We rent out robot cells that load round parts into lathes. Grippers come back knocked, dirty and short of grease, so we want a three-jaw pneumatic gripper that we can rebuild between hires.

1. Centre and hold round parts from outside or inside. The three jaws move together and stay parallel, 10 mm each.
2. Total grip at 6 bar, 20 mm above the finger faces: 1,810 N outside and 1,930 N inside. Payload 6 kg, with friction of 0.1 and a safety factor of three.
3. Run on filtered air at 2 to 8 bar, at 5 to 60 °C, through two G1/4 fittings with studs up to 9 mm long. Our cells trap the air if the supply fails.
4. Full stroke in about 0.1 s.
5. At most 135 mm across without fittings, 68 mm from wrist adapter to finger faces, and 1.5 kg without fingers.
6. Fit our wrist adapter: a 20 mm spigot 3 mm high, three M8 threads on an 86 mm circle with bolts entered from the finger side, and a 6 mm pin on that circle, 30° from one bolt.
7. Fit our fingers: two M5 screws 20 mm apart along the travel, with an 8 mm cross key, 4 mm deep, and a 6 mm pin midway between them.
8. Take our magnetic switches, whose brackets clamp in plain grooves 6.5 mm wide and 12 mm deep, to report open and closed.
9. Take our work pusher, whose three posts need 7.5 mm holes on a 52 mm circle, between the jaws.
10. Keep working among coolant and chips.
11. Repeat the gripped position within 0.02 mm.
12. Allow resealing at our bench with hand tools and catalogue seals.
13. We expect to buy 600 a year at no more than €650 each.

## Design

**What the grip and the wrist adapter demand**

1. **Load cases.** The rated grip is 603 N per jaw outside and 643 N inside. At 8 bar these become 804 N and 858 N, acting 20 mm above the finger face. Payload follows from the weaker grip: 1,810 × 0.1 / 3 = 60 N, or 6.1 kg.

2. **One piston for all three jaws.** Three radial pistons would each need 603 / 0.6 = 1,005 mm², a 36 mm bore even without losses. They would also need a linkage to keep them together. One central piston with a three-armed wedge drives and synchronises the jaws with one moving assembly. It is double-acting and has no spring, since the cell traps the air.

3. **Wedge at 35° from the axis.** The jaw moves tan 35° = 0.70 mm per millimetre of piston, so 10 mm needs 14.3 mm.
   - At 25° the piston needs 21.4 mm. The extra 7.1 mm counts twice, in the cylinder and in the wedge's pocket, and the height becomes about 75 mm against the 68 allowed.
   - At 45° the same piston gives only 2,290 N before friction, so the slides would have to be 79% efficient.
   - At 35° it gives 2,290 / 0.70 = 3,270 N, and 55% is enough.

4. **Bore 72 mm, stem 18 mm.** The closing area is π/4 × (72² − 18²) = 3,817 mm², which gives 2,290 N at 6 bar. A 63 mm bore would grip with about 1,350 N at the same efficiency. An 80 mm bore, radius 40, would cut into the mounting holes, whose inner edges lie at radius 38.5, and into the switch grooves at 38.

**A housing that can be rebuilt**

5. **Two pieces: a cylinder cup and a guide body.** One block with a floor plate would also seal, but a worn jaw slot would scrap the bore with it. Here either piece can be replaced. The body's spigot centres the joint and a dowel in a radial slot clocks it. Three M6 screws carry 0.8 × 4,072 / 3 = 1,086 N each, or 54 MPa on 20.1 mm².

6. **Aluminium 6061-T6, hard anodised.** Steel is nearly three times as dense and would put the housing alone over 1.5 kg. Both pieces are cut from bar, because 600 a year would have to repay casting tools and the slots and bore would still need machining.

7. **Jaws run directly in the anodised slots.** Rolling guides or steel liners would add parts and fitting work against the €650 aim. At 8 bar, closed on an inside grip, the moment is 858 N × 39 mm = 33 N·m. Spread over a 37 mm foot, that is about 1.4 kN at each end and roughly 11 MPa average on the rails. The hook's vertical force adds little at the outer end and relieves the inner one. Feet and hooks carry a tungsten-bearing carbon coating 0.002 mm thick, because bare slides that run dry lose an estimated 18% of the grip. It is put on below the case's tempering temperature. Each foot is ground to its own slot for 0.03 to 0.04 mm of play once coated, so grinding leaves 2 × 0.002 = 0.004 mm more.

**Hooks that push and pull**

8. **T-hooks in sloping T-slots.** A plain wedge face would only push, and the jaws must grip both ways. Each hook is 12 mm wide and 4.5 mm thick on a 4 mm web. At 8 bar without friction it pulls with 3,054 / 3 / sin 35° = 1,775 N. With the jaws closed, where contact is shortest, the two lips bear over 5.9 × 5.1 mm, so the pressure is 59 MPa. Wedge and jaws are 16MnCr5, case-hardened and ground. Roots have a 0.6 mm radius, cleared by 0.45 mm chamfers.

9. **Stem guided at two places.** A phosphor bronze bush holds the stem, and a PTFE strip guides the piston. The worst bush load comes with the jaws open and one jaw's force unbalanced: 858 × 34 / 10 = 2.9 kN, or about 23 MPa on lands 3 and 4 mm long. The loose bush is honed to 18.03 mm because pressing closes it towards 18.00. The stem is 17.98 mm.

10. **Piston screwed on from below.** An M8 countersunk screw carries the closing pull: 3,054 / 36.6 = 83 MPa. The piston stops on the body's spigot above and on a 50 mm pad below, so the hooks are not the end stops. Its stroke is 14.5 mm, because 14.3 mm would leave the jaws only 9.91 mm after hook play and the feet's lift. Spigot length, cup depth and piston height are toleranced only towards more stroke.

**Air, switches and chips**

11. **Air inside the walls.** Port A feeds below the piston and opens the jaws. Port B feeds above it and closes them. The narrowest drilling is the 2.5 mm one across the cup's wall: 59,000 mm³ / 0.1 s / 4.9 mm² = 120 m/s on average. No hose moves with the jaws and the gripper has no cable.

12. **Position sensing.** A ring magnet on the piston faces four switch grooves through the aluminium wall.

13. **Chip protection.** A 1.5 mm stainless cover closes the middle, and the flat jaw tails slide beneath it with 0.27 mm of room. The slots' outer ends stay open to chips.

14. **Bought parts.** Five nitrile O-rings, guide strip, magnet, dowel, screws and set-screw plugs. Nitrile suits 5 to 60 °C.

**Making**

- Body: turned, milled, drilled and hard anodised. Threads, spigot and bush seat are masked.
- Cylinder: turned, milled, drilled, honed to 72.025 mm, anodised to 72 mm and polished.
- Jaws and wedge: milled (the wedge turned first), case-hardened, ground, then coated on feet and hooks.
- Piston: turned with rim and both grooves in one chucking, milled round its nose, then anodised.
- Bush: turned and honed before pressing.
- Cover: laser-cut, countersunk and tumbled.

**Assembly and service**

1. Press the bush into the body from below. Fit stem seal, spigot seal and purge plug.
2. Lower the wedge into the bush and stand it on a peg, 6.6 mm above its open place. Slide in the greased jaws until they meet the hooks.
3. Remove the peg and press the wedge down. The hooks draw the jaws in.
4. Fit magnet, seal and guide strip to the piston. Lay in the joint seal and screw the piston to the stem.
5. Plug the cup's feed drilling, lay in its riser seal and dowel, push the cup on and fit the M6 screws.
6. Fit the cover. Test for leaks, stroke and grip.

For a new piston seal only the cup comes off. For the stem seal, the cover, piston, jaws and wedge come out too. Jaws must return to their own slots.

**Check against the brief**

| Need | Verdict |
|---|---|
| Travel 10 mm, parallel, both ways | Met: driven both ways; 14.5 × 0.70 = 10.15 mm less 0.07 mm of hook play and 0.04 × 0.70 = 0.03 mm from the feet's lift in their slots leaves 10.05 mm |
| Grip 1,810 / 1,930 N | Too low on dry slides, with no help counted from the unproven coating: 1,484 N outside and 1,930 × 0.82 = 1,583 N inside; to be tested greased, where it needs 55% efficiency |
| Payload 6 kg | Missed once dry, at 5.0 kg; 6.1 kg greased if the grip is reached, to be tested |
| 2 to 8 bar | To be tested for function and leaks |
| 5 to 60 °C | Met: nitrile serves about −30 to 100 °C, and at 5 °C the slots close on the steel feet by only 24.5 × 15 × 0.0000115 = 0.004 mm of at least 0.03 mm of play |
| G1/4, studs to 9 mm | Met: 10 mm of full thread |
| Stroke in about 0.1 s | To be tested |
| 135 mm across | Met: 122 mm over the open jaws' corners |
| 68 mm high | Met: 61 mm |
| 1.5 kg | Met: specified at 1.21 kg; the pieces are estimated at 1.3 kg |
| Adapter, fingers, pusher | Met: 20 mm recess 3.5 mm deep, three 9 mm holes and a 6 mm pin hole on 2 × 43 = 86 mm, the pin 300 − 270 = 30° from a bolt; M5 threads 20 mm apart, 8 × 4 mm key slot and 6 mm hole midway; 7.5 mm post holes on 2 × 26 = 52 mm |
| Switches | Grooves met, 6.5 mm wide and 50 − 38 = 12 mm deep; switching points to be tested |
| Coolant and chips | Missed: chips can reach the outer guides until the jaws have wipers |
| Repeatability 0.02 mm | To be tested |
| Bench resealing | Met: hex keys, a cross-head driver, a peg for the wedge and catalogue O-rings |
| €650 at 600 a year | Not costed; pieces, coating, bought parts and assembly must be priced at that volume before release. Plain slides, bar stock and standard hardware serve it, and the coating adds to it |

**Trade-offs to watch**

- Dry slides lose an estimated 18% of the grip, so greasing belongs in every turnaround. Hires outlast the grease, though, and 1,810 × 0.82 = 1,484 N holds only 5.0 kg at a factor of three. The coating on feet and hooks is there for those dry strokes, at some cost, but what it restores is unknown. Before release, the rated grip must be proven without grease after a hire's worth of strokes; until then grip and payload count as missed on dry slides. If the coating can't restore the grip, each jaw needs a grease reservoir that lasts the hire, which is yet to be drawn.
- The model has no jaw wipers, so chips can reach the outer guides. A lip at the body's edge would lose the jaws, whose ends draw 10 mm into the slots. Each wiper must therefore ride on its jaw's end, within the (135 − 122) / 2 = 6.5 mm left on each side. Its fit to the T-slot and its fixing clear of the hole in the jaw's end face have to be worked out. Before release the wipers must be tested among chips and for their drag on the grip.
- The cup wall is only 0.95 mm between the hone's run-out and the screw notches. It needs a pressure test.
- A worn slot means a new body and three new jaws, ground to its slots before they are coated.

design.py (build123d, millimetres) builds the pieces and their assembly, and ends with product, the parts list, where each made piece names the folder of its shop programs. Its other words: bodies: what moves as one, the first standing still; joins: how the copies of a body hold; joints: a tree, each at 0 in the pose drawn; flexible: thin and springy; stops: copies that meet at the end of a range; couples: gears, screws, belts and cables; order: each copy with the way it comes from, and how far; show: about six seconds of the product at work; stands: false if it is held, hung or bolted down; mounted: what a wall, door or bench holds; part_of: the larger machine; yearly: how many are made in a year; spec: the ratings, loads, sizes and flows of such a product; aside: pushed off its place meanwhile; drives: what moves each axis; tools: tool points with their payload.

FILE: design.py
"""Three-jaw pneumatic centric gripper: a double-acting piston moves a three-hook wedge, which slides the jaws in T-slots."""
from math import asin, cos, degrees, pi, radians, sin, tan

from build123d import *


# Directions about the axis
JAW_ANGLES = (90, 210, 330)
FLANK_ANGLES = (30, 150, 270)
SWITCH_FLANKS = FLANK_ANGLES[:2]
PORT_FLANK = FLANK_ANGLES[2]

# Threads: major diameter, pitch, tap drill
M3, M4, M5, M6, M8 = (3, 0.5, 2.5), (4, 0.7, 3.3), (5, 0.8, 4.2), (6, 1, 5), (8, 1.25, 6.8)
G14 = (13.157, 1.337, 11.8)  # G1/4 to ISO 228-1, for face-sealing fittings to ISO 16030
EDGE = 0.3  # broken edges and the mouths of holes
LEAD_IN = 0.5
DRILL_POINT = 140
FINE_EDGE = 0.2  # on narrow lands
COAT = 0.025  # hard anodising; half of it grows outward, so a diameter changes by this much. The pieces are drawn bare

# Cylinder
CYL_D, CYL_H = 100, 30
BORE = 72  # H7 once anodised and polished to Ra 0.2
HONED_BORE = BORE + COAT  # +0.03/0
BORE_LEAD, BORE_LEAD_L = 0.6, 1.8  # the cone that the O-rings pass, to ISO 3601-2
# The piston stops on the pad, its rim in the trench round it. Once anodised, the pad lies 25.1 +0.03/0 below the joint face
FLOOR, FLOOR_PAD_D, TRENCH_H, TRENCH_FILLET = 4.9, 50, 3.4, 0.5
RUN_OUT_D, RUN_OUT_W, RUN_OUT_H = BORE + 0.1, 1, 4.7  # relief for the hone; the guide ring's track ends in it
CENTRING_D, CENTRING_DEPTH = 20, 3.5  # H7 recess for the wrist adapter
BOLT_R = 43  # mounting bolts, housing screws, dowels and the air riser share this circle
BOLT_HOLE, BOLT_SEAT_D = 9, 13.5  # for ISO 4762 M8
SCREW_HOLE, NOTCH_W, NOTCH_H = 6.6, 12, 8.5  # for ISO 4762 M6
GROOVE_W, GROOVE_R, GROOVE_SPREAD = 6.5, 38, 17
GROOVE_ANGLES = [flank + side * GROOVE_SPREAD for flank in SWITCH_FLANKS for side in (-1, 1)]
DOWEL_D, DOWEL_L, DOWEL_ANGLE = 4, 10, 70
DOWEL_DEPTH, DOWEL_SLIP = DOWEL_L / 2, 0.02  # the dowel stands in the cylinder, shut in by the body
DOWEL_SLOT_W, DOWEL_SLOT_DEPTH, DOWEL_FLOAT = DOWEL_D + 0.05, 5.5, 0.8  # a radial slot: the spigot centres, the dowel only clocks
WRIST_PIN_D, WRIST_PIN_DEPTH, WRIST_PIN_ANGLE = 6, 8, 300  # H7 hole that clocks the wrist adapter
REAM_STOCK, REAM_ROOM = 0.2, 0.7  # the drilled hole under a reamed one

# Body; heights from its joint face
BODY_D, BODY_H, SHELF_H = 121, 29.5, 20
ARM_W, ARM_FILLET = 41, 8
CROWN_W, WALL_R, WALL_FILLET, CROWN_CHAMFER = 36, 34, 8, 3.5
PORT_FACE = 52
BOLT_SEAT_H = 7
SPIGOT_D, SPIGOT_H, SPIGOT_BORE = HONED_BORE - 0.06, 3.9, 66  # its length is 0/-0.03, as it stops the piston
ROOF = 1.5  # the chamber's roof below the joint face
GUIDE_FLOOR, GUIDE_W, GUIDE_H, NECK_SLOT_W = 9.5, 24.5, 8, 17
POCKET_FLOOR, POCKET_R, POCKET_FILLET = 5, 33, 5.5  # room for the wedge
BUSH_SEAT_D = 24  # H7; it runs on up through the pocket
POST_R, POST_D = 26, 7.5  # holes for a work pusher's posts
POST_DEPTH = 17
POST_SCREW_H = 23.5
BRACKET_OFFSET, BRACKET_H, BRACKET_SPOT_D, BRACKET_SEAT = 26, 10, 5, 53  # for proximity switch brackets
BRACKET_THREAD, BRACKET_DRILL = 5, 6.5

# Air ways
PORT_X, PORT_H = 14.5, 10.5
PORT_FULL_THREAD, PORT_DEPTH = 10, 16.5  # for studs up to 9 long
PORT_THREAD = PORT_FULL_THREAD + 3 * G14[1]  # with the tap's lead
AIR_D, RISER_D, PORT_B_D = 3, 3.3, 4.2
RISER_ANGLE = PORT_FLANK - degrees(asin(PORT_X / BOLT_R))  # from port A down the cylinder's wall
ROOF_HOLE_Y = -27.5  # from port B into the upper chamber
PORT_B_DEPTH = PORT_FACE + ROOF_HOLE_Y + AIR_D / 2 + 0.5
FEED_H = 5.5
FEED_DIP, FEED_THREAD, FEED_DEPTH = 10, 5, 16.5  # it dips to enter the bore below the guide ring's track
FEED_WELL_R, FEED_WELL_D, FEED_WELL_H = 32, 6, 2
RISER_DEPTH = 25.5
PURGE_OFFSET, PURGE_H = -6.5, 5
PURGE_THREAD, PURGE_DEPTH = 8.5, 31.5
PLUG_SUNK = 1

# Seals: bore and cord, then the groove. The two that slide are squeezed 12%, the others 23 to 25%
PISTON_SEAL, PISTON_GROOVE_D, PISTON_GROOVE_W, PISTON_GROOVE_H = (67, 2.5), 67.6, 3, -2.3
STEM_SEAL, STEM_GROOVE_D, STEM_GROOVE_W, STEM_GROOVE_H = (18, 2), 21.5, 2.5, 1
SPIGOT_SEAL, SPIGOT_GROOVE_D, SPIGOT_GROOVE_W = (70, 1), 70.5, 1.3
SPIGOT_GROOVE_H = -BORE_LEAD_L - SPIGOT_GROOVE_W / 2
JOINT_SEAL, JOINT_RECESS_D = (9, 1.5), 12.5
RISER_SEAL, RISER_RECESS_D = (4, 1.5), 7.5
SEAL_RECESS = 1.15

# Stem bush; heights from the flange's seat
BUSH_D, BUSH_L, BUSH_FLANGE_D, BUSH_FLANGE_H = BUSH_SEAT_D + 0.04, ROOF + POCKET_FLOOR, 26.5, 3.5
BUSH_LEAD, BUSH_LEAD_L = 0.3, 0.8
STEM_BORE, STEM_PLAY = 18, 0.02  # with the bush pressed into the body
BUSH_CLOSE_IN = 0.03  # allowance for what the press fit takes off the bore
BUSH_BORE = STEM_BORE + BUSH_CLOSE_IN  # +0.011/0; the loose bush is honed to this size

# Piston; heights from the top of its rim
PISTON_D, PISTON_H, PISTON_RIM, PISTON_FLAT_D = BORE - 0.4, 6.7, 8, FLOOR_PAD_D + 2  # the height between the stops is 0/-0.03 once anodised
PISTON_HOLE, PISTON_SINK_D = 8.5, 18.4
PISTON_WELL_D, PISTON_WELL_FILLET, STEM_SEAT_H = BUSH_FLANGE_D + 1.5, 1.5, -1.4  # room for the bush
NOSE_D, NOSE_H = JOINT_RECESS_D - 0.03, 1.5  # centres the piston in the stem's end
RING_SEAT_D = BORE - 3.1  # h8 once anodised: ISO 10766 housing for guide strip 2.5 x 1.55
RING_GROOVE_D, RING_GROOVE_W, RING_GROOVE_H = RING_SEAT_D - COAT, 2.5, -5.95
RING_W, RING_PLAY, RING_GAP = RING_GROOVE_W - 0.1, 0.08, 2
MAGNET_D, MAGNET_BORE, MAGNET_H, MAGNET_GAP = 65, 55, 2, 0.3
PISTON_TOP = CYL_H - SPIGOT_H
PISTON_STROKE = PISTON_TOP - PISTON_H - FLOOR

# Wedge
WEDGE_ANGLE = 35
WEDGE_L, WEDGE_D, HEAD_H, HEAD_FILLET = 33.5, 52, 8.5, 20
STEM_D, RELIEF_D, RELIEF_R = STEM_BORE - STEM_PLAY, 17.3, 1  # the grinding relief is round, and blends the stem into the head
STEM_LEAD, STEM_LEAD_L = 0.45, 1.3  # the cone that opens the stem seal, to ISO 3601-2
STEM_RECESS, STEM_THREAD, STEM_DRILL = NOSE_H + SEAL_RECESS, 18.5, 21.5
HOOK_R = 20.3  # where a hook's outer face meets the wedge's top
HOOK_W, HOOK_T, WEB_W, HOOK_GAP = 12, 4.5, 4, 5
HOOK_ROOT, HOOK_EDGE = 0.6, 0.45  # radius in every root of hook and T-slot, and the chamfer that clears it
HOOK_PLAY, HOOK_SIDE_PLAY = 0.06, 0.3
GREASE_D, GREASE_DEPTH = 3, 0.4  # round grease grooves in hooks and soles
WEDGE_TOP = PISTON_TOP + STEM_SEAT_H + WEDGE_L
WEDGE_RATIO = tan(radians(WEDGE_ANGLE))
JAW_STROKE = PISTON_STROKE * WEDGE_RATIO
LOAD_LIFT = 6.6  # the wedge stands so far above its open place while the jaws go in

# Jaw; its origin is on the sole, under the locating hole
JAW_R = 45.5  # open
JAW_H, TAIL_H, NECK_W, PADS_L = 21.5, 18.7, 16, 28.5
# The anodised layer takes 0.025 of the play. Each foot is ground to its own finished slot, for 0.03 to 0.04 in width and height
# once coated: feet and hooks carry 0.002 of tungsten-bearing carbon, which is not drawn
GUIDE_PLAY, NECK_FILLET = 0.06, 0.5
FOOT_W, FOOT_H = GUIDE_W - GUIDE_PLAY, GUIDE_H - GUIDE_PLAY
KEY_W, KEY_DEPTH = 8, 4
FINGER_PITCH, FINGER_THREAD, FINGER_DRILL = 20, 10, 11.5  # 8 of full thread and the tap's lead
LOCATOR_D, LOCATOR_DEPTH = 6, 8
DOG_D, DOG_H = 5, 5  # for a proximity switch's target pin
DOG_DEPTH = 10
GREASE_X = (-8, -1, 6)  # across the sole
SLOT_W, SLOT_H, MOUTH_W = HOOK_W + HOOK_SIDE_PLAY, HOOK_T + HOOK_PLAY, WEB_W + HOOK_SIDE_PLAY
LIP_T, TIP_ROOM = 4.5, 0.5
LIP_END = 0.8  # up the slope from the hook's top edge; above it the slot's floor lies bare and stops the jaw on the lifted hook
LIP_LEAD_L, LIP_LEAD_ANGLE = 1.2, 20  # the ramp on which the sinking hook draws the jaw in
LIP_LEAD = LIP_LEAD_L * tan(radians(LIP_LEAD_ANGLE))
FOOT_LEAD = 0.6  # on the ends of the flanges that enter the body
TAIL_TIP = JAW_STROKE + TIP_ROOM - JAW_R  # the three pointed tails close up round the axis
JAW_Z = CYL_H + GUIDE_FLOOR + GUIDE_PLAY / 2
FLANGE_END = (JAW_Z + FOOT_H - WEDGE_TOP) / cos(radians(WEDGE_ANGLE)) + (HOOK_T + LIP_T) * WEDGE_RATIO - FOOT_LEAD  # measured like LIP_END

# Cover
COVER_AF, COVER_T, COVER_CORNER, COVER_SUNK, COVER_GAP = 41.5, 1.5, 4, 1, 0.35
COVER_SCREW_R, COVER_HOLE, COVER_SINK_D = 16, 6.3, 8.4
COVER_THREAD, COVER_DRILL, COVER_MOUTH = 7.8, 9.2, 0.9  # the mouth clears the head, which bears on the cover alone
COVER_Z = CYL_H + BODY_H - COVER_SUNK

# Screws
COVER_SCREW_L, COVER_SCREW_HEAD, COVER_SCREW_HEAD_H = 8, 7.5, 2.2  # DIN 965 M4
CROSS_L, CROSS_W, CROSS_CONE, CROSS_DEPTH = 4.4, 1, 2.4, 2.4  # recess PH2
HOUSING_SCREW_L, CAP_D, CAP_H, CAP_KEY, KNURLS, KNURL_W = 30, 10, 6, 5, 36, 0.25  # ISO 4762 M6
PISTON_SCREW_L, PISTON_SCREW_HEAD, PISTON_SCREW_HEAD_H, PISTON_SCREW_KEY = 20, 17.92, 4.96, 5  # ISO 10642 M8
FEED_PLUG_L, PURGE_PLUG_L = 3, 5  # ISO 4026

STANDING = (Align.CENTER, Align.CENTER, Align.MIN)
HANGING = (Align.CENTER, Align.CENTER, Align.MAX)
OUTWARD = (Align.MIN, Align.CENTER)
INWARD = (Align.MAX, Align.CENTER)


def polar(radius, angle, offset=0):
    """The point at a radius along a direction, and offset to the left of it."""
    a = radians(angle)
    return radius * cos(a) - offset * sin(a), radius * sin(a) + offset * cos(a)


def facing(angle, radius, height, offset=0):
    """A plane that looks outward along a direction."""
    return Plane((*polar(radius, angle, offset), height), x_dir=(0, 0, 1), z_dir=(*polar(1, angle), 0))


def hook_plane(x, z):
    """The plane square to a hook, with its origin on the hook's outer face and its x pointing out of that face."""
    return Plane((x, 0, z)).rotated((0, -WEDGE_ANGLE, 0))


def feed_plane():
    """The plane square to the feed drilling, at its mouth."""
    return Plane(facing(RISER_ANGLE, CYL_D / 2, FEED_H).location * Rot(Y=FEED_DIP))


def hook_section():
    """One arm of the wedge, square to its slope: hook, web and the hub behind them."""
    with BuildSketch(mode=Mode.PRIVATE) as tee:
        Rectangle(HOOK_T, HOOK_W, align=INWARD)
        chamfer(tee.vertices(), HOOK_EDGE)
        Rectangle(HOOK_T + HOOK_GAP, WEB_W, align=INWARD)
        with Locations((-HOOK_T - HOOK_GAP, 0)):
            Rectangle(HOOK_T, 2 * HOOK_W, align=INWARD)
        fillet([v for v in tee.vertices() if abs(abs(v.Y) - WEB_W / 2) < 0.01], HOOK_ROOT)
        with Locations((GREASE_D / 2 - GREASE_DEPTH, 0)):
            Circle(GREASE_D / 2, mode=Mode.SUBTRACT)
    return tee.sketch


def tail_section():
    """A jaw's tail, square to its slope: the T-slot and the two lips."""
    with BuildSketch(mode=Mode.PRIVATE) as tail:
        with Locations((-HOOK_T - LIP_T, 0)):
            Rectangle(CYL_D, FOOT_W, align=OUTWARD)
        chamfer(tail.vertices().group_by(Axis.X)[0], FOOT_LEAD)
        with Locations((-HOOK_T / 2, 0)):
            RectangleRounded(SLOT_H, SLOT_W, HOOK_ROOT, mode=Mode.SUBTRACT)
            Rectangle(JAW_H, MOUTH_W, align=INWARD, mode=Mode.SUBTRACT)
        chamfer(tail.vertices().filter_by(lambda v: abs(v.Y) < MOUTH_W).group_by(Axis.X)[-1], HOOK_EDGE)
    return tail.sketch


def arms(length, width):
    """Three strips from the axis, one along each jaw."""
    with BuildSketch(mode=Mode.PRIVATE) as star:
        with PolarLocations(0, 3, JAW_ANGLES[0]):
            Rectangle(length, width, align=OUTWARD)
    return star.sketch


def grooves():
    """The four switch grooves, which run through body and cylinder."""
    with BuildSketch(mode=Mode.PRIVATE) as slots:
        with Locations(*[Location(polar(GROOVE_R, a), a) for a in GROOVE_ANGLES]):
            Rectangle(CYL_D / 2 - GROOVE_R + 1, GROOVE_W, align=OUTWARD)
    return slots.sketch


def open_seats(angles, width):
    """Screw seats on the bolt circle that are open to the outside."""
    with BuildSketch(mode=Mode.PRIVATE) as seats:
        for a in angles:
            SlotCenterPoint(polar(CYL_D / 2, a), polar(BOLT_R, a), width)
    return seats.sketch


def body_outline():
    """The body below the shelf: the cylinder's circle, three arms and the port block."""
    with BuildSketch(mode=Mode.PRIVATE) as outline:
        Circle(CYL_D / 2)
        add(arms(BODY_D, ARM_W))
        Polygon((0, 0), polar(BODY_D, JAW_ANGLES[1]), polar(BODY_D, JAW_ANGLES[2]), align=None)
        fillet([v for v in outline.vertices() if abs(Vector(v).length - CYL_D / 2) < 0.01 and abs(v.Y) > 0.01], ARM_FILLET)
        with Locations(Rot(Z=PORT_FLANK)):
            Circle(BODY_D / 2, mode=Mode.INTERSECT)
        with Locations((0, -PORT_FACE)):
            Rectangle(BODY_D, BODY_D, align=(Align.CENTER, Align.MAX), mode=Mode.SUBTRACT)
    return outline.sketch


def crown_outline():
    """The Y above the shelf, with its arms run out past the body."""
    with BuildSketch(mode=Mode.PRIVATE) as crown:
        add(arms(CYL_D, CROWN_W))
        RegularPolygon(WALL_R, 3, major_radius=False, rotation=JAW_ANGLES[0])
        fillet([v for v in crown.vertices() if Vector(v).length < CYL_D / 2], WALL_FILLET)
    return crown.sketch


def cover_outline(gap=0):
    with BuildSketch(mode=Mode.PRIVATE) as hexagon:
        RegularPolygon(COVER_AF / 2 + gap, 6, major_radius=False)
        fillet(hexagon.vertices(), COVER_CORNER + gap)
    return hexagon.sketch


def stepped_hole(d, depth, core, core_depth, mouth=EDGE):
    """The room of a tapped or reamed hole, down from the origin: chamfered mouth, full size, and the drilled hole below it."""
    with BuildPart(mode=Mode.PRIVATE) as room:
        Cone(d / 2, d / 2 + mouth, mouth, align=HANGING)
        Cylinder(d / 2, depth, align=HANGING)
        Cylinder(core / 2, core_depth, align=HANGING)
        with Locations((0, 0, -core_depth)):
            Cone(0, core / 2, core / 2 / tan(radians(DRILL_POINT / 2)), align=HANGING)
    return room.part


def tapped(thread, depth, drilled, mouth=EDGE):
    return stepped_hole(thread[0], depth, thread[2], drilled, mouth)


def reamed(d, depth, fit=0):
    return stepped_hole(d + fit, depth, d - REAM_STOCK, depth + REAM_ROOM)


def make_body():
    """Guide body; its origin is the middle of the joint face."""
    screw_thread = tapped(M6, GUIDE_FLOOR, GUIDE_FLOOR)
    cover_thread = tapped(M4, COVER_THREAD, COVER_DRILL, COVER_MOUTH)
    post_thread = tapped(M4, WALL_R - POST_R, WALL_R - POST_R, EDGE / 2)
    port_thread = tapped(G14, PORT_THREAD, PORT_DEPTH, EDGE / 2)
    bracket_thread = tapped(M3, BRACKET_THREAD, BRACKET_DRILL)
    purge_thread = tapped(M5, PURGE_THREAD, PURGE_DEPTH, 2 * EDGE)
    with BuildPart() as body:
        # crown and block
        with BuildSketch(Plane.XY.offset(SHELF_H)):
            add(crown_outline())
        extrude(amount=BODY_H - SHELF_H)
        chamfer(body.edges().group_by(Axis.Z)[-1], CROWN_CHAMFER)
        Cylinder(BODY_D / 2, BODY_H, rotation=(0, 0, PORT_FLANK), align=STANDING, mode=Mode.INTERSECT)
        with BuildSketch():
            add(body_outline())
            add(grooves(), mode=Mode.SUBTRACT)
        extrude(amount=SHELF_H)

        # spigot with its seal groove, and the roof of the upper chamber
        with BuildSketch(Plane.XZ):
            Polygon((0, 0), (0, -ROOF), (SPIGOT_BORE / 2, -ROOF), (SPIGOT_BORE / 2, -SPIGOT_H), (SPIGOT_D / 2 - FINE_EDGE, -SPIGOT_H),
                    (SPIGOT_D / 2, FINE_EDGE - SPIGOT_H), (SPIGOT_D / 2, 0), align=None)
            with Locations((SPIGOT_GROOVE_D / 2, SPIGOT_GROOVE_H)):
                Rectangle(SPIGOT_H, SPIGOT_GROOVE_W, align=OUTWARD, mode=Mode.SUBTRACT)
        revolve(axis=Axis.Z)

        # T-slots
        with BuildSketch(Plane.XY.offset(GUIDE_FLOOR)):
            add(arms(BODY_D, GUIDE_W))
        extrude(amount=GUIDE_H, mode=Mode.SUBTRACT)
        with BuildSketch(Plane.XY.offset(GUIDE_FLOOR)):
            add(arms(BODY_D, NECK_SLOT_W))
        extrude(amount=BODY_H, mode=Mode.SUBTRACT)

        # wedge pocket and the seat of the stem bush
        with BuildSketch(Plane.XY.offset(POCKET_FLOOR)) as pocket:
            add(arms(POCKET_R, NECK_SLOT_W))
            fillet([v for v in pocket.vertices() if Vector(v).length > POCKET_R], POCKET_FILLET)
        extrude(amount=BODY_H, mode=Mode.SUBTRACT)
        with Locations(Location((0, 0, -ROOF), (180, 0, 0))):
            CounterSinkHole(BUSH_SEAT_D / 2, BUSH_SEAT_D / 2 + EDGE, ROOF + BODY_H, 90)

        # cover recess and its screws
        with BuildSketch(Plane.XY.offset(BODY_H)):
            add(cover_outline(COVER_GAP))
        extrude(amount=-COVER_SUNK, mode=Mode.SUBTRACT)
        with Locations((0, 0, BODY_H - COVER_SUNK)), PolarLocations(COVER_SCREW_R, 3, FLANK_ANGLES[0]):
            add(cover_thread, mode=Mode.SUBTRACT)

        # post holes, each with a cross thread
        with Locations((0, 0, BODY_H)), PolarLocations(POST_R, 3, FLANK_ANGLES[0]):
            CounterSinkHole(POST_D / 2, POST_D / 2 + EDGE / 2, POST_DEPTH, 90)
        with Locations(*[facing(a, WALL_R, POST_SCREW_H) for a in FLANK_ANGLES]):
            add(post_thread, mode=Mode.SUBTRACT)

        # mounting holes: one counterbore in the port block, two open seats in the ribs
        with BuildSketch(Plane.XY.offset(BOLT_SEAT_H)):
            add(open_seats(SWITCH_FLANKS, BOLT_SEAT_D))
            with Locations(polar(BOLT_R, PORT_FLANK)):
                Circle(BOLT_SEAT_D / 2)
        extrude(amount=SHELF_H, mode=Mode.SUBTRACT)
        with PolarLocations(BOLT_R, 3, FLANK_ANGLES[0]):
            Hole(BOLT_HOLE / 2)

        # housing screws and dowel
        with PolarLocations(BOLT_R, 3, JAW_ANGLES[0]):
            add(screw_thread, rotation=(180, 0, 0), mode=Mode.SUBTRACT)
        with BuildSketch():
            with PolarLocations(BOLT_R, 1, DOWEL_ANGLE):
                SlotCenterToCenter(DOWEL_FLOAT, DOWEL_SLOT_W)
        extrude(amount=DOWEL_SLOT_DEPTH, mode=Mode.SUBTRACT)
        chamfer(body.edges(Select.LAST).group_by(Axis.Z)[0], EDGE)

        # ports
        with Locations(*[facing(PORT_FLANK, PORT_FACE, PORT_H, x) for x in (-PORT_X, PORT_X)]):
            add(port_thread, mode=Mode.SUBTRACT)
        # their drillings to the two chambers
        with Locations(facing(PORT_FLANK, PORT_FACE, PORT_H, PORT_X)):
            Hole(PORT_B_D / 2, PORT_B_DEPTH)
        with Locations((0, 0, PORT_H)), Locations(polar(BOLT_R, RISER_ANGLE), (PORT_X, ROOF_HOLE_Y)):
            Cylinder(AIR_D / 2, PORT_H + ROOF, align=HANGING, mode=Mode.SUBTRACT)

        # bracket threads beside the port block, and the purge port
        with Locations(facing(JAW_ANGLES[1], BRACKET_SEAT, BRACKET_H, BRACKET_OFFSET), facing(JAW_ANGLES[2], BRACKET_SEAT, BRACKET_H, -BRACKET_OFFSET)):
            Cylinder(BRACKET_SPOT_D / 2, BRACKET_SPOT_D, align=STANDING, mode=Mode.SUBTRACT)
            add(bracket_thread, mode=Mode.SUBTRACT)
        with Locations(facing(JAW_ANGLES[2], BODY_D / 2, PURGE_H, PURGE_OFFSET)):
            add(purge_thread, mode=Mode.SUBTRACT)
    return body.part


def make_cylinder():
    """Cylinder cup; its origin is the middle of the mounting face."""
    dowel_seat = reamed(DOWEL_D, DOWEL_DEPTH, DOWEL_SLIP)
    wrist_pin_seat = reamed(WRIST_PIN_D, WRIST_PIN_DEPTH)
    feed_hole = tapped(M3, FEED_THREAD, FEED_DEPTH)
    with BuildPart() as cup:
        with BuildSketch(Plane.XZ) as wall:
            Polygon((0, CENTRING_DEPTH), (CENTRING_D / 2, CENTRING_DEPTH), (CENTRING_D / 2, LEAD_IN), (CENTRING_D / 2 + LEAD_IN, 0),
                    (CYL_D / 2 - EDGE, 0), (CYL_D / 2, EDGE), (CYL_D / 2, CYL_H - EDGE), (CYL_D / 2 - EDGE, CYL_H),
                    (HONED_BORE / 2 + BORE_LEAD, CYL_H), (HONED_BORE / 2, CYL_H - BORE_LEAD_L), (HONED_BORE / 2, TRENCH_H),
                    (FLOOR_PAD_D / 2, TRENCH_H), (FLOOR_PAD_D / 2, FLOOR), (0, FLOOR), align=None)
            fillet([v for v in wall.vertices() if abs(v.Y - TRENCH_H) < 0.01 and v.X > CENTRING_D], TRENCH_FILLET)
            with Locations((RUN_OUT_D / 2, RUN_OUT_H)):
                Rectangle(RUN_OUT_W, RUN_OUT_W, align=INWARD, mode=Mode.SUBTRACT)
        revolve(axis=Axis.Z)
        with BuildSketch():
            add(grooves())
        extrude(amount=CYL_H, mode=Mode.SUBTRACT)

        # housing screws in their notches, and the mounting holes
        with BuildSketch():
            add(open_seats(JAW_ANGLES, NOTCH_W))
        extrude(amount=NOTCH_H, mode=Mode.SUBTRACT)
        with PolarLocations(BOLT_R, 3, JAW_ANGLES[0]):
            Hole(SCREW_HOLE / 2)
        with PolarLocations(BOLT_R, 3, FLANK_ANGLES[0]):
            Hole(BOLT_HOLE / 2)

        # dowel holes toward the body and toward the wrist
        with Locations((*polar(BOLT_R, DOWEL_ANGLE), CYL_H)):
            add(dowel_seat, mode=Mode.SUBTRACT)
        with Locations(polar(BOLT_R, WRIST_PIN_ANGLE)):
            add(wrist_pin_seat, rotation=(180, 0, 0), mode=Mode.SUBTRACT)

        # air riser with its seal recess, and the well where the air enters under the piston
        with Locations((*polar(BOLT_R, RISER_ANGLE), CYL_H)):
            CounterBoreHole(RISER_D / 2, RISER_RECESS_D / 2, SEAL_RECESS, RISER_DEPTH)
        with Locations((*polar(FEED_WELL_R, RISER_ANGLE), FEED_WELL_H)):
            Cylinder(FEED_WELL_D / 2, FLOOR, align=STANDING, mode=Mode.SUBTRACT)
        with Locations(feed_plane()):
            Cone(M3[0] / 2 + EDGE, M3[0] / 2 + EDGE + LEAD_IN, LEAD_IN, align=STANDING, mode=Mode.SUBTRACT)
            add(feed_hole, mode=Mode.SUBTRACT)
    return cup.part


def make_jaw():
    """Base jaw; x points outward."""
    finger_thread = tapped(M5, FINGER_THREAD, FINGER_DRILL)
    locator = reamed(LOCATOR_D, LOCATOR_DEPTH)
    end = Plane.YZ.offset(PADS_L / 2)
    slope = hook_plane(HOOK_R - JAW_R, WEDGE_TOP - JAW_Z)
    floor, roof = HOOK_PLAY / 2, HOOK_PLAY / 2 - SLOT_H
    with BuildPart() as jaw:
        # the T
        with BuildSketch(end) as section:
            Rectangle(FOOT_W, FOOT_H, align=(Align.CENTER, Align.MIN))
            chamfer(section.vertices(), EDGE)
            Rectangle(NECK_W, JAW_H, align=(Align.CENTER, Align.MIN))
            fillet([v for v in section.vertices() if abs(abs(v.X) - NECK_W / 2) + abs(v.Y - FOOT_H) < 0.01], NECK_FILLET)
        extrude(amount=TAIL_TIP - PADS_L / 2)

        # low tail, cross slot and the two pads
        with BuildSketch(Plane.XZ), Locations((-PADS_L / 2, TAIL_H)):
            RectangleRounded(JAW_R, JAW_H, NECK_FILLET, align=(Align.MAX, Align.MIN))
        extrude(amount=NECK_W, both=True, mode=Mode.SUBTRACT)
        with Locations((0, 0, JAW_H)):
            Box(KEY_W, FOOT_W, KEY_DEPTH, align=HANGING, mode=Mode.SUBTRACT)
        chamfer(jaw.edges().group_by(Axis.Z)[-1], EDGE)

        # the tail's point, its sloping face and the T-slot for the hook
        with BuildSketch():
            with Locations((TAIL_TIP, 0)):
                Polygon((0, 0), polar(BODY_D, -60), polar(BODY_D, 60), align=None)
        extrude(amount=JAW_H, mode=Mode.INTERSECT)
        with BuildSketch(slope):
            add(tail_section())
        extrude(amount=CYL_D, both=True, mode=Mode.INTERSECT)

        # upper end of the lips with its ramp, and the lead-in on the flanges
        with BuildSketch(Plane(slope.location * Rot(X=90))):
            Polygon((floor, LIP_END - LIP_LEAD_L), (floor, JAW_H), (-JAW_H, JAW_H), (-JAW_H, LIP_END),
                    (roof - LIP_LEAD, LIP_END), (roof, LIP_END - LIP_LEAD_L), align=None)
        extrude(amount=NECK_W, both=True, mode=Mode.SUBTRACT)
        with BuildSketch(slope.offset(FLANGE_END)), Locations((-HOOK_T - LIP_T, 0)):
            Rectangle(2 * (FOOT_LEAD + NECK_FILLET) / WEDGE_RATIO, FOOT_W)
            Rectangle(JAW_H, NECK_W, mode=Mode.SUBTRACT)
        extrude(amount=LIP_T, mode=Mode.SUBTRACT)

        # grease grooves
        with Locations(*[(x, 0, GREASE_DEPTH - GREASE_D / 2) for x in GREASE_X]):
            Cylinder(GREASE_D / 2, 2 * FOOT_W, rotation=(90, 0, 0), mode=Mode.SUBTRACT)

        # finger screws, locating hole and the hole in the end face
        with Locations((0, 0, JAW_H)), GridLocations(FINGER_PITCH, 0, 2, 1):
            add(finger_thread, mode=Mode.SUBTRACT)
        with Locations((0, 0, JAW_H - KEY_DEPTH)):
            add(locator, mode=Mode.SUBTRACT)
        with Locations(end), Locations((0, DOG_H)):
            CounterSinkHole(DOG_D / 2, DOG_D / 2 + EDGE, DOG_DEPTH, 90)
    return jaw.part


def make_wedge():
    """Three-hook wedge with its stem; its origin is the middle of its top"""
    stem_thread = tapped(M8, STEM_THREAD - STEM_RECESS, STEM_DRILL - STEM_RECESS, EDGE / 2)
    with BuildPart() as wedge:
        # head
        with BuildSketch() as head:
            add(arms(WEDGE_D, HOOK_W))
            fillet([v for v in head.vertices() if Vector(v).length < HOOK_W], HEAD_FILLET)
            Circle(WEDGE_D / 2, mode=Mode.INTERSECT)
        extrude(amount=-HEAD_H)

        # each hook's outer face and the two grooves behind it
        with BuildSketch(*[Plane(Rot(Z=a) * hook_plane(HOOK_R, 0).location) for a in JAW_ANGLES]):
            Rectangle(2 * (HOOK_T + HOOK_GAP), 2 * HOOK_W)
            add(hook_section(), mode=Mode.SUBTRACT)
        extrude(amount=2 * HEAD_H, both=True, mode=Mode.SUBTRACT)

        # stem with grinding relief, seal lead-in and the recess for the piston's nose and the joint seal
        with BuildSketch(Plane.XZ):
            Polygon((0, -HEAD_H), (0, STEM_RECESS - WEDGE_L), (JOINT_RECESS_D / 2, STEM_RECESS - WEDGE_L), (JOINT_RECESS_D / 2, FINE_EDGE - WEDGE_L),
                    (JOINT_RECESS_D / 2 + FINE_EDGE, -WEDGE_L), (STEM_D / 2 - STEM_LEAD, -WEDGE_L), (STEM_D / 2, STEM_LEAD_L - WEDGE_L),
                    (STEM_D / 2, -HEAD_H - RELIEF_R), (RELIEF_D / 2 + RELIEF_R, -HEAD_H), align=None)
            with Locations((RELIEF_D / 2 + RELIEF_R, -HEAD_H - RELIEF_R)):
                Circle(RELIEF_R, mode=Mode.SUBTRACT)
        revolve(axis=Axis.Z)
        with Locations((0, 0, STEM_RECESS - WEDGE_L)):
            add(stem_thread, rotation=(180, 0, 0), mode=Mode.SUBTRACT)
    return wedge.part


def make_stem_bush():
    """Flanged bush with a bearing land on each side of the stem seal; its origin is on the flange's seat"""
    with BuildPart() as bush:
        with BuildSketch(Plane.XZ) as wall:
            Polygon((BUSH_BORE / 2, -BUSH_FLANGE_H), (BUSH_FLANGE_D / 2, -BUSH_FLANGE_H), (BUSH_FLANGE_D / 2, 0), (BUSH_D / 2, 0),
                    (BUSH_D / 2, BUSH_L - BUSH_LEAD_L), (BUSH_D / 2 - BUSH_LEAD, BUSH_L), (BUSH_BORE / 2, BUSH_L), align=None)
            chamfer([v for v in wall.vertices() if v.X < STEM_GROOVE_D / 2 or v.Y < -EDGE], EDGE)
            with Locations((0, STEM_GROOVE_H)):
                Rectangle(STEM_GROOVE_D, STEM_GROOVE_W, mode=Mode.SUBTRACT)
        revolve(axis=Axis.Z)
    return bush.part


def make_piston():
    """Piston; its origin is on the axis, level with the top of the rim"""
    rim_r, crown_r, well_r, nose_top = PISTON_D / 2, (MAGNET_BORE - MAGNET_GAP) / 2, PISTON_WELL_D / 2, STEM_SEAT_H + NOSE_H
    with BuildPart() as piston:
        with BuildSketch(Plane.XZ) as section:
            Polygon((0, nose_top), (0, -PISTON_H), (PISTON_FLAT_D / 2, -PISTON_H), (RING_GROOVE_D / 2, -PISTON_RIM),
                    (rim_r - FINE_EDGE, -PISTON_RIM), (rim_r, FINE_EDGE - PISTON_RIM), (rim_r, -FINE_EDGE), (rim_r - FINE_EDGE, 0),
                    (crown_r, 0), (crown_r, MAGNET_H - EDGE), (crown_r - EDGE, MAGNET_H), (well_r, MAGNET_H), (well_r, STEM_SEAT_H),
                    (NOSE_D / 2, STEM_SEAT_H), (NOSE_D / 2, nose_top - EDGE), (NOSE_D / 2 - EDGE, nose_top), align=None)
            fillet(section.vertices().sort_by_distance((well_r, STEM_SEAT_H))[0], PISTON_WELL_FILLET)
            with Locations((PISTON_GROOVE_D / 2, PISTON_GROOVE_H)):
                Rectangle(PISTON_RIM, PISTON_GROOVE_W, align=OUTWARD, mode=Mode.SUBTRACT)
            with Locations((RING_GROOVE_D / 2, RING_GROOVE_H)):
                Rectangle(PISTON_RIM, RING_GROOVE_W, align=OUTWARD, mode=Mode.SUBTRACT)
        revolve(axis=Axis.Z)
        with Locations(Location((0, 0, -PISTON_H), (180, 0, 0))):
            CounterSinkHole(PISTON_HOLE / 2, PISTON_SINK_D / 2, PISTON_RIM, 90)
    return piston.part


def make_guide_ring():
    """Guide strip as it lies in its groove, with a scarf gap"""
    with BuildPart() as ring:
        Cylinder((BORE - RING_PLAY) / 2, RING_W)
        Hole(RING_SEAT_D / 2)
        with Locations((BORE / 2, 0, 0)):
            Box(PISTON_RIM, RING_GAP, 4 * RING_W, rotation=(45, 0, 0), mode=Mode.SUBTRACT)
    return ring.part


def make_cover():
    with BuildPart() as cover:
        with BuildSketch():
            add(cover_outline())
        extrude(amount=COVER_T)
        with Locations((0, 0, COVER_T)), PolarLocations(COVER_SCREW_R, 3, FLANK_ANGLES[0]):
            CounterSinkHole(COVER_HOLE / 2, COVER_SINK_D / 2, COVER_T, 90)
    return cover.part


def make_magnet():
    with BuildPart() as magnet:
        Cylinder(MAGNET_D / 2, MAGNET_H, align=STANDING)
        Hole(MAGNET_BORE / 2)
        chamfer(magnet.edges().filter_by(GeomType.CIRCLE), EDGE)
    return magnet.part


def make_o_ring(bore, cord):
    with BuildPart() as ring:
        Torus((bore + cord) / 2, cord / 2)
    return ring.part


def countersunk_blank(d, length, head, head_h):
    with BuildPart(mode=Mode.PRIVATE) as blank:
        with BuildSketch(Plane.XZ):
            Polygon((0, 0), (0, -length), (d / 2, -length), (d / 2, -head_h), (d / 2 + head_h, 0), align=None)
            Rectangle(head, 3 * length, mode=Mode.INTERSECT)
        revolve(axis=Axis.Z)
        chamfer(blank.edges().sort_by(Axis.Z)[0], d / 10)
    return blank.part


def make_cover_screw():
    blank = countersunk_blank(M4[0], COVER_SCREW_L, COVER_SCREW_HEAD, COVER_SCREW_HEAD_H)
    with BuildPart() as screw:
        add(blank)
        for plane in (Plane.XZ, Plane.YZ):
            with BuildSketch(plane):
                Polygon((-CROSS_L / 2, 0), (-CROSS_W * 0.75, -CROSS_DEPTH), (CROSS_W * 0.75, -CROSS_DEPTH), (CROSS_L / 2, 0), align=None)
            extrude(amount=CROSS_W / 2, both=True, mode=Mode.SUBTRACT)
        Cone(CROSS_W / 3, CROSS_CONE / 2, CROSS_DEPTH, align=HANGING, mode=Mode.SUBTRACT)
    return screw.part


def make_piston_screw():
    blank = countersunk_blank(M8[0], PISTON_SCREW_L, PISTON_SCREW_HEAD, PISTON_SCREW_HEAD_H)
    with BuildPart() as screw:
        add(blank)
        with BuildSketch():
            RegularPolygon(PISTON_SCREW_KEY / 2, 6, major_radius=False)
        extrude(amount=-0.7 * PISTON_SCREW_KEY, mode=Mode.SUBTRACT)
    return screw.part


def make_housing_screw():
    with BuildPart() as screw:
        Cylinder(CAP_D / 2, CAP_H, align=STANDING)
        Cylinder(M6[0] / 2, HOUSING_SCREW_L, align=HANGING)
        rims = screw.edges().filter_by(GeomType.CIRCLE).sort_by(Axis.Z)
        chamfer([rims[0], rims[-1]], LEAD_IN)
        with BuildSketch(Plane.XY.offset(CAP_H)):
            RegularPolygon(CAP_KEY / 2, 6, major_radius=False)
        extrude(amount=-0.55 * CAP_H, mode=Mode.SUBTRACT)
        with BuildSketch():
            with PolarLocations(CAP_D / 2, KNURLS):
                Rectangle(KNURL_W, KNURL_W, rotation=45)
        extrude(amount=CAP_H, mode=Mode.SUBTRACT)
    return screw.part


def make_dowel():
    with BuildPart() as dowel:
        Cylinder(DOWEL_D / 2, DOWEL_L, align=STANDING)
        chamfer(dowel.edges().filter_by(GeomType.CIRCLE), DOWEL_D / 10)
    return dowel.part


def make_plug(d, length):
    with BuildPart() as plug:
        Cylinder(d / 2, length, align=HANGING)
        chamfer(plug.edges().sort_by(Axis.Z)[0], 0.12 * d)
        with BuildSketch():
            RegularPolygon(d / 4, 6, major_radius=False)
        extrude(amount=-0.4 * length, mode=Mode.SUBTRACT)
    return plug.part

if __name__ == "__main__":
    jaw, cover_screw, housing_screw = make_jaw(), make_cover_screw(), make_housing_screw()
    head_down = (180, 0, 0)
    cover_screw_z = COVER_Z + COVER_T
    piston_screw_z = PISTON_TOP - PISTON_H + (PISTON_SINK_D - PISTON_SCREW_HEAD) / 2
    assembly = Compound(children=[
        Location((0, 0, CYL_H)) * make_body(),  # Body-1
        Location((0, 0, 0)) * make_cylinder(),  # Cylinder-1
        *[Location((*polar(JAW_R, a), JAW_Z), (0, 0, a)) * jaw for a in JAW_ANGLES],  # Jaw
        Location((0, 0, WEDGE_TOP)) * make_wedge(),  # Wedge-1
        Location((0, 0, PISTON_TOP)) * make_piston(),  # Piston-1
        Location((0, 0, COVER_Z)) * make_cover(),  # Cover-1
        Location((0, 0, PISTON_TOP)) * make_magnet(),  # Magnet-1
        Location((0, 0, CYL_H - ROOF)) * make_stem_bush(),  # Stem bush-1
        Location((0, 0, PISTON_TOP + RING_GROOVE_H)) * make_guide_ring(),  # Guide ring-1
        Location((0, 0, PISTON_TOP + PISTON_GROOVE_H)) * make_o_ring(*PISTON_SEAL),  # Piston seal-1
        Location((0, 0, CYL_H - ROOF + STEM_GROOVE_H)) * make_o_ring(*STEM_SEAL),  # Stem seal-1
        Location((0, 0, CYL_H + SPIGOT_GROOVE_H)) * make_o_ring(*SPIGOT_SEAL),  # Spigot seal-1
        Location((0, 0, PISTON_TOP + STEM_SEAT_H + NOSE_H + SEAL_RECESS / 2)) * make_o_ring(*JOINT_SEAL),  # Joint seal-1
        Location((*polar(BOLT_R, RISER_ANGLE), CYL_H - SEAL_RECESS / 2)) * make_o_ring(*RISER_SEAL),  # Riser seal-1
        Location((0, 0, piston_screw_z), head_down) * make_piston_screw(),  # Piston screw-1
        *[Location((*polar(BOLT_R, a), NOTCH_H), head_down) * housing_screw for a in JAW_ANGLES],  # Housing screw
        *[Location((*polar(COVER_SCREW_R, a), cover_screw_z)) * cover_screw for a in FLANK_ANGLES],  # Cover screw
        Location((*polar(BOLT_R, DOWEL_ANGLE), CYL_H - DOWEL_L / 2)) * make_dowel(),  # Dowel-1
        Location(feed_plane().offset(-PLUG_SUNK)) * make_plug(M3[0], FEED_PLUG_L),  # Feed plug-1
        Location(facing(JAW_ANGLES[2], BODY_D / 2 - 2 * PLUG_SUNK, CYL_H + PURGE_H, PURGE_OFFSET)) * make_plug(M5[0], PURGE_PLUG_L),  # Purge plug-1
    ])

# Ratings
RATED_BAR, MOST_BAR = 6, 8
GRIP_N, INSIDE_GRIP_N, GRIP_HEIGHT = 1810, 1930, 20  # all three jaws together at the rated pressure, so far above the pads
PAYLOAD_KG, PISTON_SPEED = 6, 145  # estimates: friction 0.1 with a safety factor of 3; a stroke in 0.1 s
CLOSING_AREA = pi / 4 * (BORE ** 2 - STEM_BORE ** 2)
RATED_N, PEAK_N = (round(bar / 10 * CLOSING_AREA) for bar in (RATED_BAR, MOST_BAR))

UP, DOWN = [0, 0, 1], [0, 0, -1]
JAWS = {n: [*polar(1, a), 0] for n, a in enumerate(JAW_ANGLES, 1)}
GRIP_POINTS = {n: [*polar(JAW_R, a), JAW_Z + JAW_H + GRIP_HEIGHT] for n, a in enumerate(JAW_ANGLES, 1)}
BLUE = "#0a9fe0 anodised aluminium"


def o_ring(size):
    return {"bought": "ORING {}x{}".format(*size), "material": "rubber NBR", "finish": "black rubber"}


product = {
    "name": "Three-jaw pneumatic gripper",
    "yearly": 600,
    "pieces": {
        "Body": {"folder": "body", "material": "aluminium 6061-T6", "finish": BLUE},
        "Cylinder": {"folder": "cylinder", "material": "aluminium 6061-T6", "finish": BLUE},
        "Jaw": {"folder": "jaw", "material": "case-hardening steel 16MnCr5", "finish": "steel"},
        "Wedge": {"folder": "wedge", "material": "case-hardening steel 16MnCr5", "finish": "steel"},
        "Piston": {"folder": "piston", "material": "aluminium 6061-T6", "finish": "grey anodised aluminium"},
        "Stem bush": {"folder": "stem_bush", "material": "phosphor bronze", "finish": "bronze"},
        "Cover": {"folder": "cover", "material": "stainless steel 304", "finish": "stainless steel"},
        # Cylinder magnets are supplied to suit the bore; this size is from no stock list
        "Magnet": {"bought": f"ring magnet {MAGNET_D} x {MAGNET_BORE} x {MAGNET_H}, magnetised along, bonded neodymium", "finish": "dark grey paint", "grams": 11},
        "Guide ring": {"bought": f"piston guide strip 2.5 x 1.55, carbon-filled PTFE, cut for a {BORE} bore", "material": "PTFE", "finish": "dark grey plastic",
                       "grams": 2, "flexible": True},
        "Piston seal": o_ring(PISTON_SEAL),
        "Stem seal": o_ring(STEM_SEAL),
        "Spigot seal": o_ring(SPIGOT_SEAL),
        "Joint seal": o_ring(JOINT_SEAL),
        "Riser seal": o_ring(RISER_SEAL),
        "Piston screw": {"bought": f"ISO10642 M8x{PISTON_SCREW_L}", "finish": "blackened steel"},
        "Housing screw": {"bought": f"ISO4762 M6x{HOUSING_SCREW_L}", "finish": "blackened steel"},
        "Cover screw": {"bought": f"DIN 965 cross-recessed countersunk screw M4x{COVER_SCREW_L}", "material": "steel", "finish": "blackened steel", "grams": 1,
                        "threads": [{"male": True, "d": M4[0], "pitch": M4[1], "from": [0, 0, -COVER_SCREW_HEAD_H], "to": [0, 0, -COVER_SCREW_L]}]},
        "Dowel": {"bought": f"ISO2338 {DOWEL_D}x{DOWEL_L}"},
        "Feed plug": {"bought": f"ISO4026 M3x{FEED_PLUG_L}", "finish": "blackened steel"},
        "Purge plug": {"bought": f"ISO4026 M5x{PURGE_PLUG_L}", "finish": "blackened steel"},
    },
    "bodies": {
        "housing": ["Body-1", "Cylinder-1", "Cover-1"],
        "piston": ["Piston-1", "Wedge-1", "Piston screw-1", "Magnet-1", "Piston seal-1", "Guide ring-1", "Joint seal-1"],
        **{f"jaw {n}": [f"Jaw-{n}"] for n in JAWS},
    },
    "joins": [["Magnet-1", "Piston-1", "glue"], ["Stem bush-1", "Body-1", "press"]],
    "joints": [
        {"name": "piston", "type": "slide", "on": "housing", "moves": "piston", "at": [0, 0, PISTON_TOP], "axis": UP, "range": [-PISTON_STROKE, 0]},
        *[{"name": f"jaw {n}", "type": "slide", "on": "housing", "moves": f"jaw {n}", "at": [JAW_R * out[0], JAW_R * out[1], JAW_Z + FOOT_H / 2],
           "axis": out, "range": [-JAW_STROKE, 0]} for n, out in JAWS.items()],
    ],
    "couples": [{"follows": f"jaw {n}", "drive": "piston", "ratio": WEDGE_RATIO, "between": [f"Jaw-{n}", "Wedge-1"]} for n in JAWS],
    "stops": [{"joint": "piston", "at": 0, "between": ["Piston-1", "Body-1"]},
              {"joint": "piston", "at": -PISTON_STROKE, "between": ["Piston-1", "Cylinder-1"]}],
    # Supply: air at 2 to 8 bar from the cell's 5/2 valve and check valves. Port A feeds the lower chamber and opens the jaws;
    # port B feeds the upper one and closes them. Nothing in the gripper is electric: the user's reed switches read the magnet.
    "drives": [{"joint": "piston", "by": ["Cylinder-1", "Piston-1"], "rated": RATED_N, "peak": PEAK_N, "speed": PISTON_SPEED, "brake": False}],
    "tools": [{"on": "Jaw-1", "at": GRIP_POINTS[1], "payload_kg": PAYLOAD_KG}],
    "order": [
        {"put": ["Body-1"]},
        {"put": ["Stem bush-1"], "from": DOWN, "travel": 15},
        {"put": ["Stem seal-1", "Spigot seal-1"], "from": DOWN, "travel": 20},
        {"put": ["Purge plug-1"], "from": JAWS[3], "travel": 15},
        {"put": ["Wedge-1"], "from": UP, "travel": 40},
        # The stem stands on a peg, which holds the wedge lifted in its bush. Each greased jaw slides in until the bare floor of its
        # slot meets the hook, which lines the two up. Off the peg, the wedge is pressed down and draws all three jaws home.
        *[{"put": [f"Jaw-{n}"], "from": out, "travel": 60,
           "aside": {"Wedge-1": [0, 0, LOAD_LIFT], **{f"Jaw-{k}": [LOAD_LIFT * WEDGE_RATIO * v for v in JAWS[k]] for k in range(1, n + 1)}}}
          for n, out in JAWS.items()],
        {"put": ["Joint seal-1"], "from": DOWN, "travel": 10},
        {"group": "piston", "steps": [{"put": ["Piston-1"]}, {"put": ["Magnet-1", "Piston seal-1"], "from": UP, "travel": 10},
                                      {"put": ["Guide ring-1"], "from": DOWN, "travel": 10}]},
        {"put": ["@piston"], "from": DOWN, "travel": 20},
        {"put": ["Piston screw-1"], "from": DOWN, "travel": 25},
        {"group": "cup", "steps": [{"put": ["Cylinder-1"]}, {"put": ["Feed plug-1"], "from": list(feed_plane().z_dir), "travel": 10},
                                   {"put": ["Riser seal-1", "Dowel-1"], "from": UP, "travel": 10}]},
        {"put": ["@cup"], "from": DOWN, "travel": 30},
        {"put": [f"Housing screw-{n}" for n in JAWS], "from": DOWN, "travel": 45},
        {"put": ["Cover-1"], "from": UP, "travel": 10},
        {"put": [f"Cover screw-{n}" for n in JAWS], "from": UP, "travel": 15},
    ],
    "show": [{"move": {"piston": -PISTON_STROKE}, "seconds": 1.5}, {"move": {"piston": 0}, "seconds": 1.5},
             {"move": {"piston": -PISTON_STROKE}, "seconds": 0.5}, {"move": {"piston": -PISTON_STROKE}, "seconds": 1.5}, {"move": {"piston": 0}, "seconds": 1}],
    "part_of": "industrial robot",
    "stands": False,
    "mounted": ["Cylinder-1"],
    "spec": {
        "grams": 1210,
        "size": [None, None, 61],
        "mates": [["Body-1", "G1/4"], ["Cylinder-1", f"PCD {2 * BOLT_R}"]],
        "work": [{"drive": "piston", "by": "fluid", "out": f"jaw {n}", "travel": 10, "newtons": round(GRIP_N / 3), "rated": round(RATED_N / 3)} for n in JAWS],
        # Outside and inside grip, at the highest supply pressure
        "loads": [{"in": "Cylinder-1", "bar": MOST_BAR},
                  *[{"on": f"Jaw-{n}", "newtons": round(grip / 3 * MOST_BAR / RATED_BAR), "way": [side * v for v in out], "at": GRIP_POINTS[n]}
                    for n, out in JAWS.items() for grip, side in ((GRIP_N, 1), (INSIDE_GRIP_N, -1))]],
        "flows": [{"of": "air", "bar": RATED_BAR, "in": [-PORT_X, 2 - PORT_FACE, CYL_H + PORT_H], "out": [0, 0, 2 * FLOOR], "bore": 2},
                  {"of": "air", "bar": RATED_BAR, "in": [PORT_X, 2 - PORT_FACE, CYL_H + PORT_H], "out": [0, STEM_BORE, PISTON_TOP],
                   "open": {"piston": -PISTON_STROKE}, "bore": 2}],
    },
}
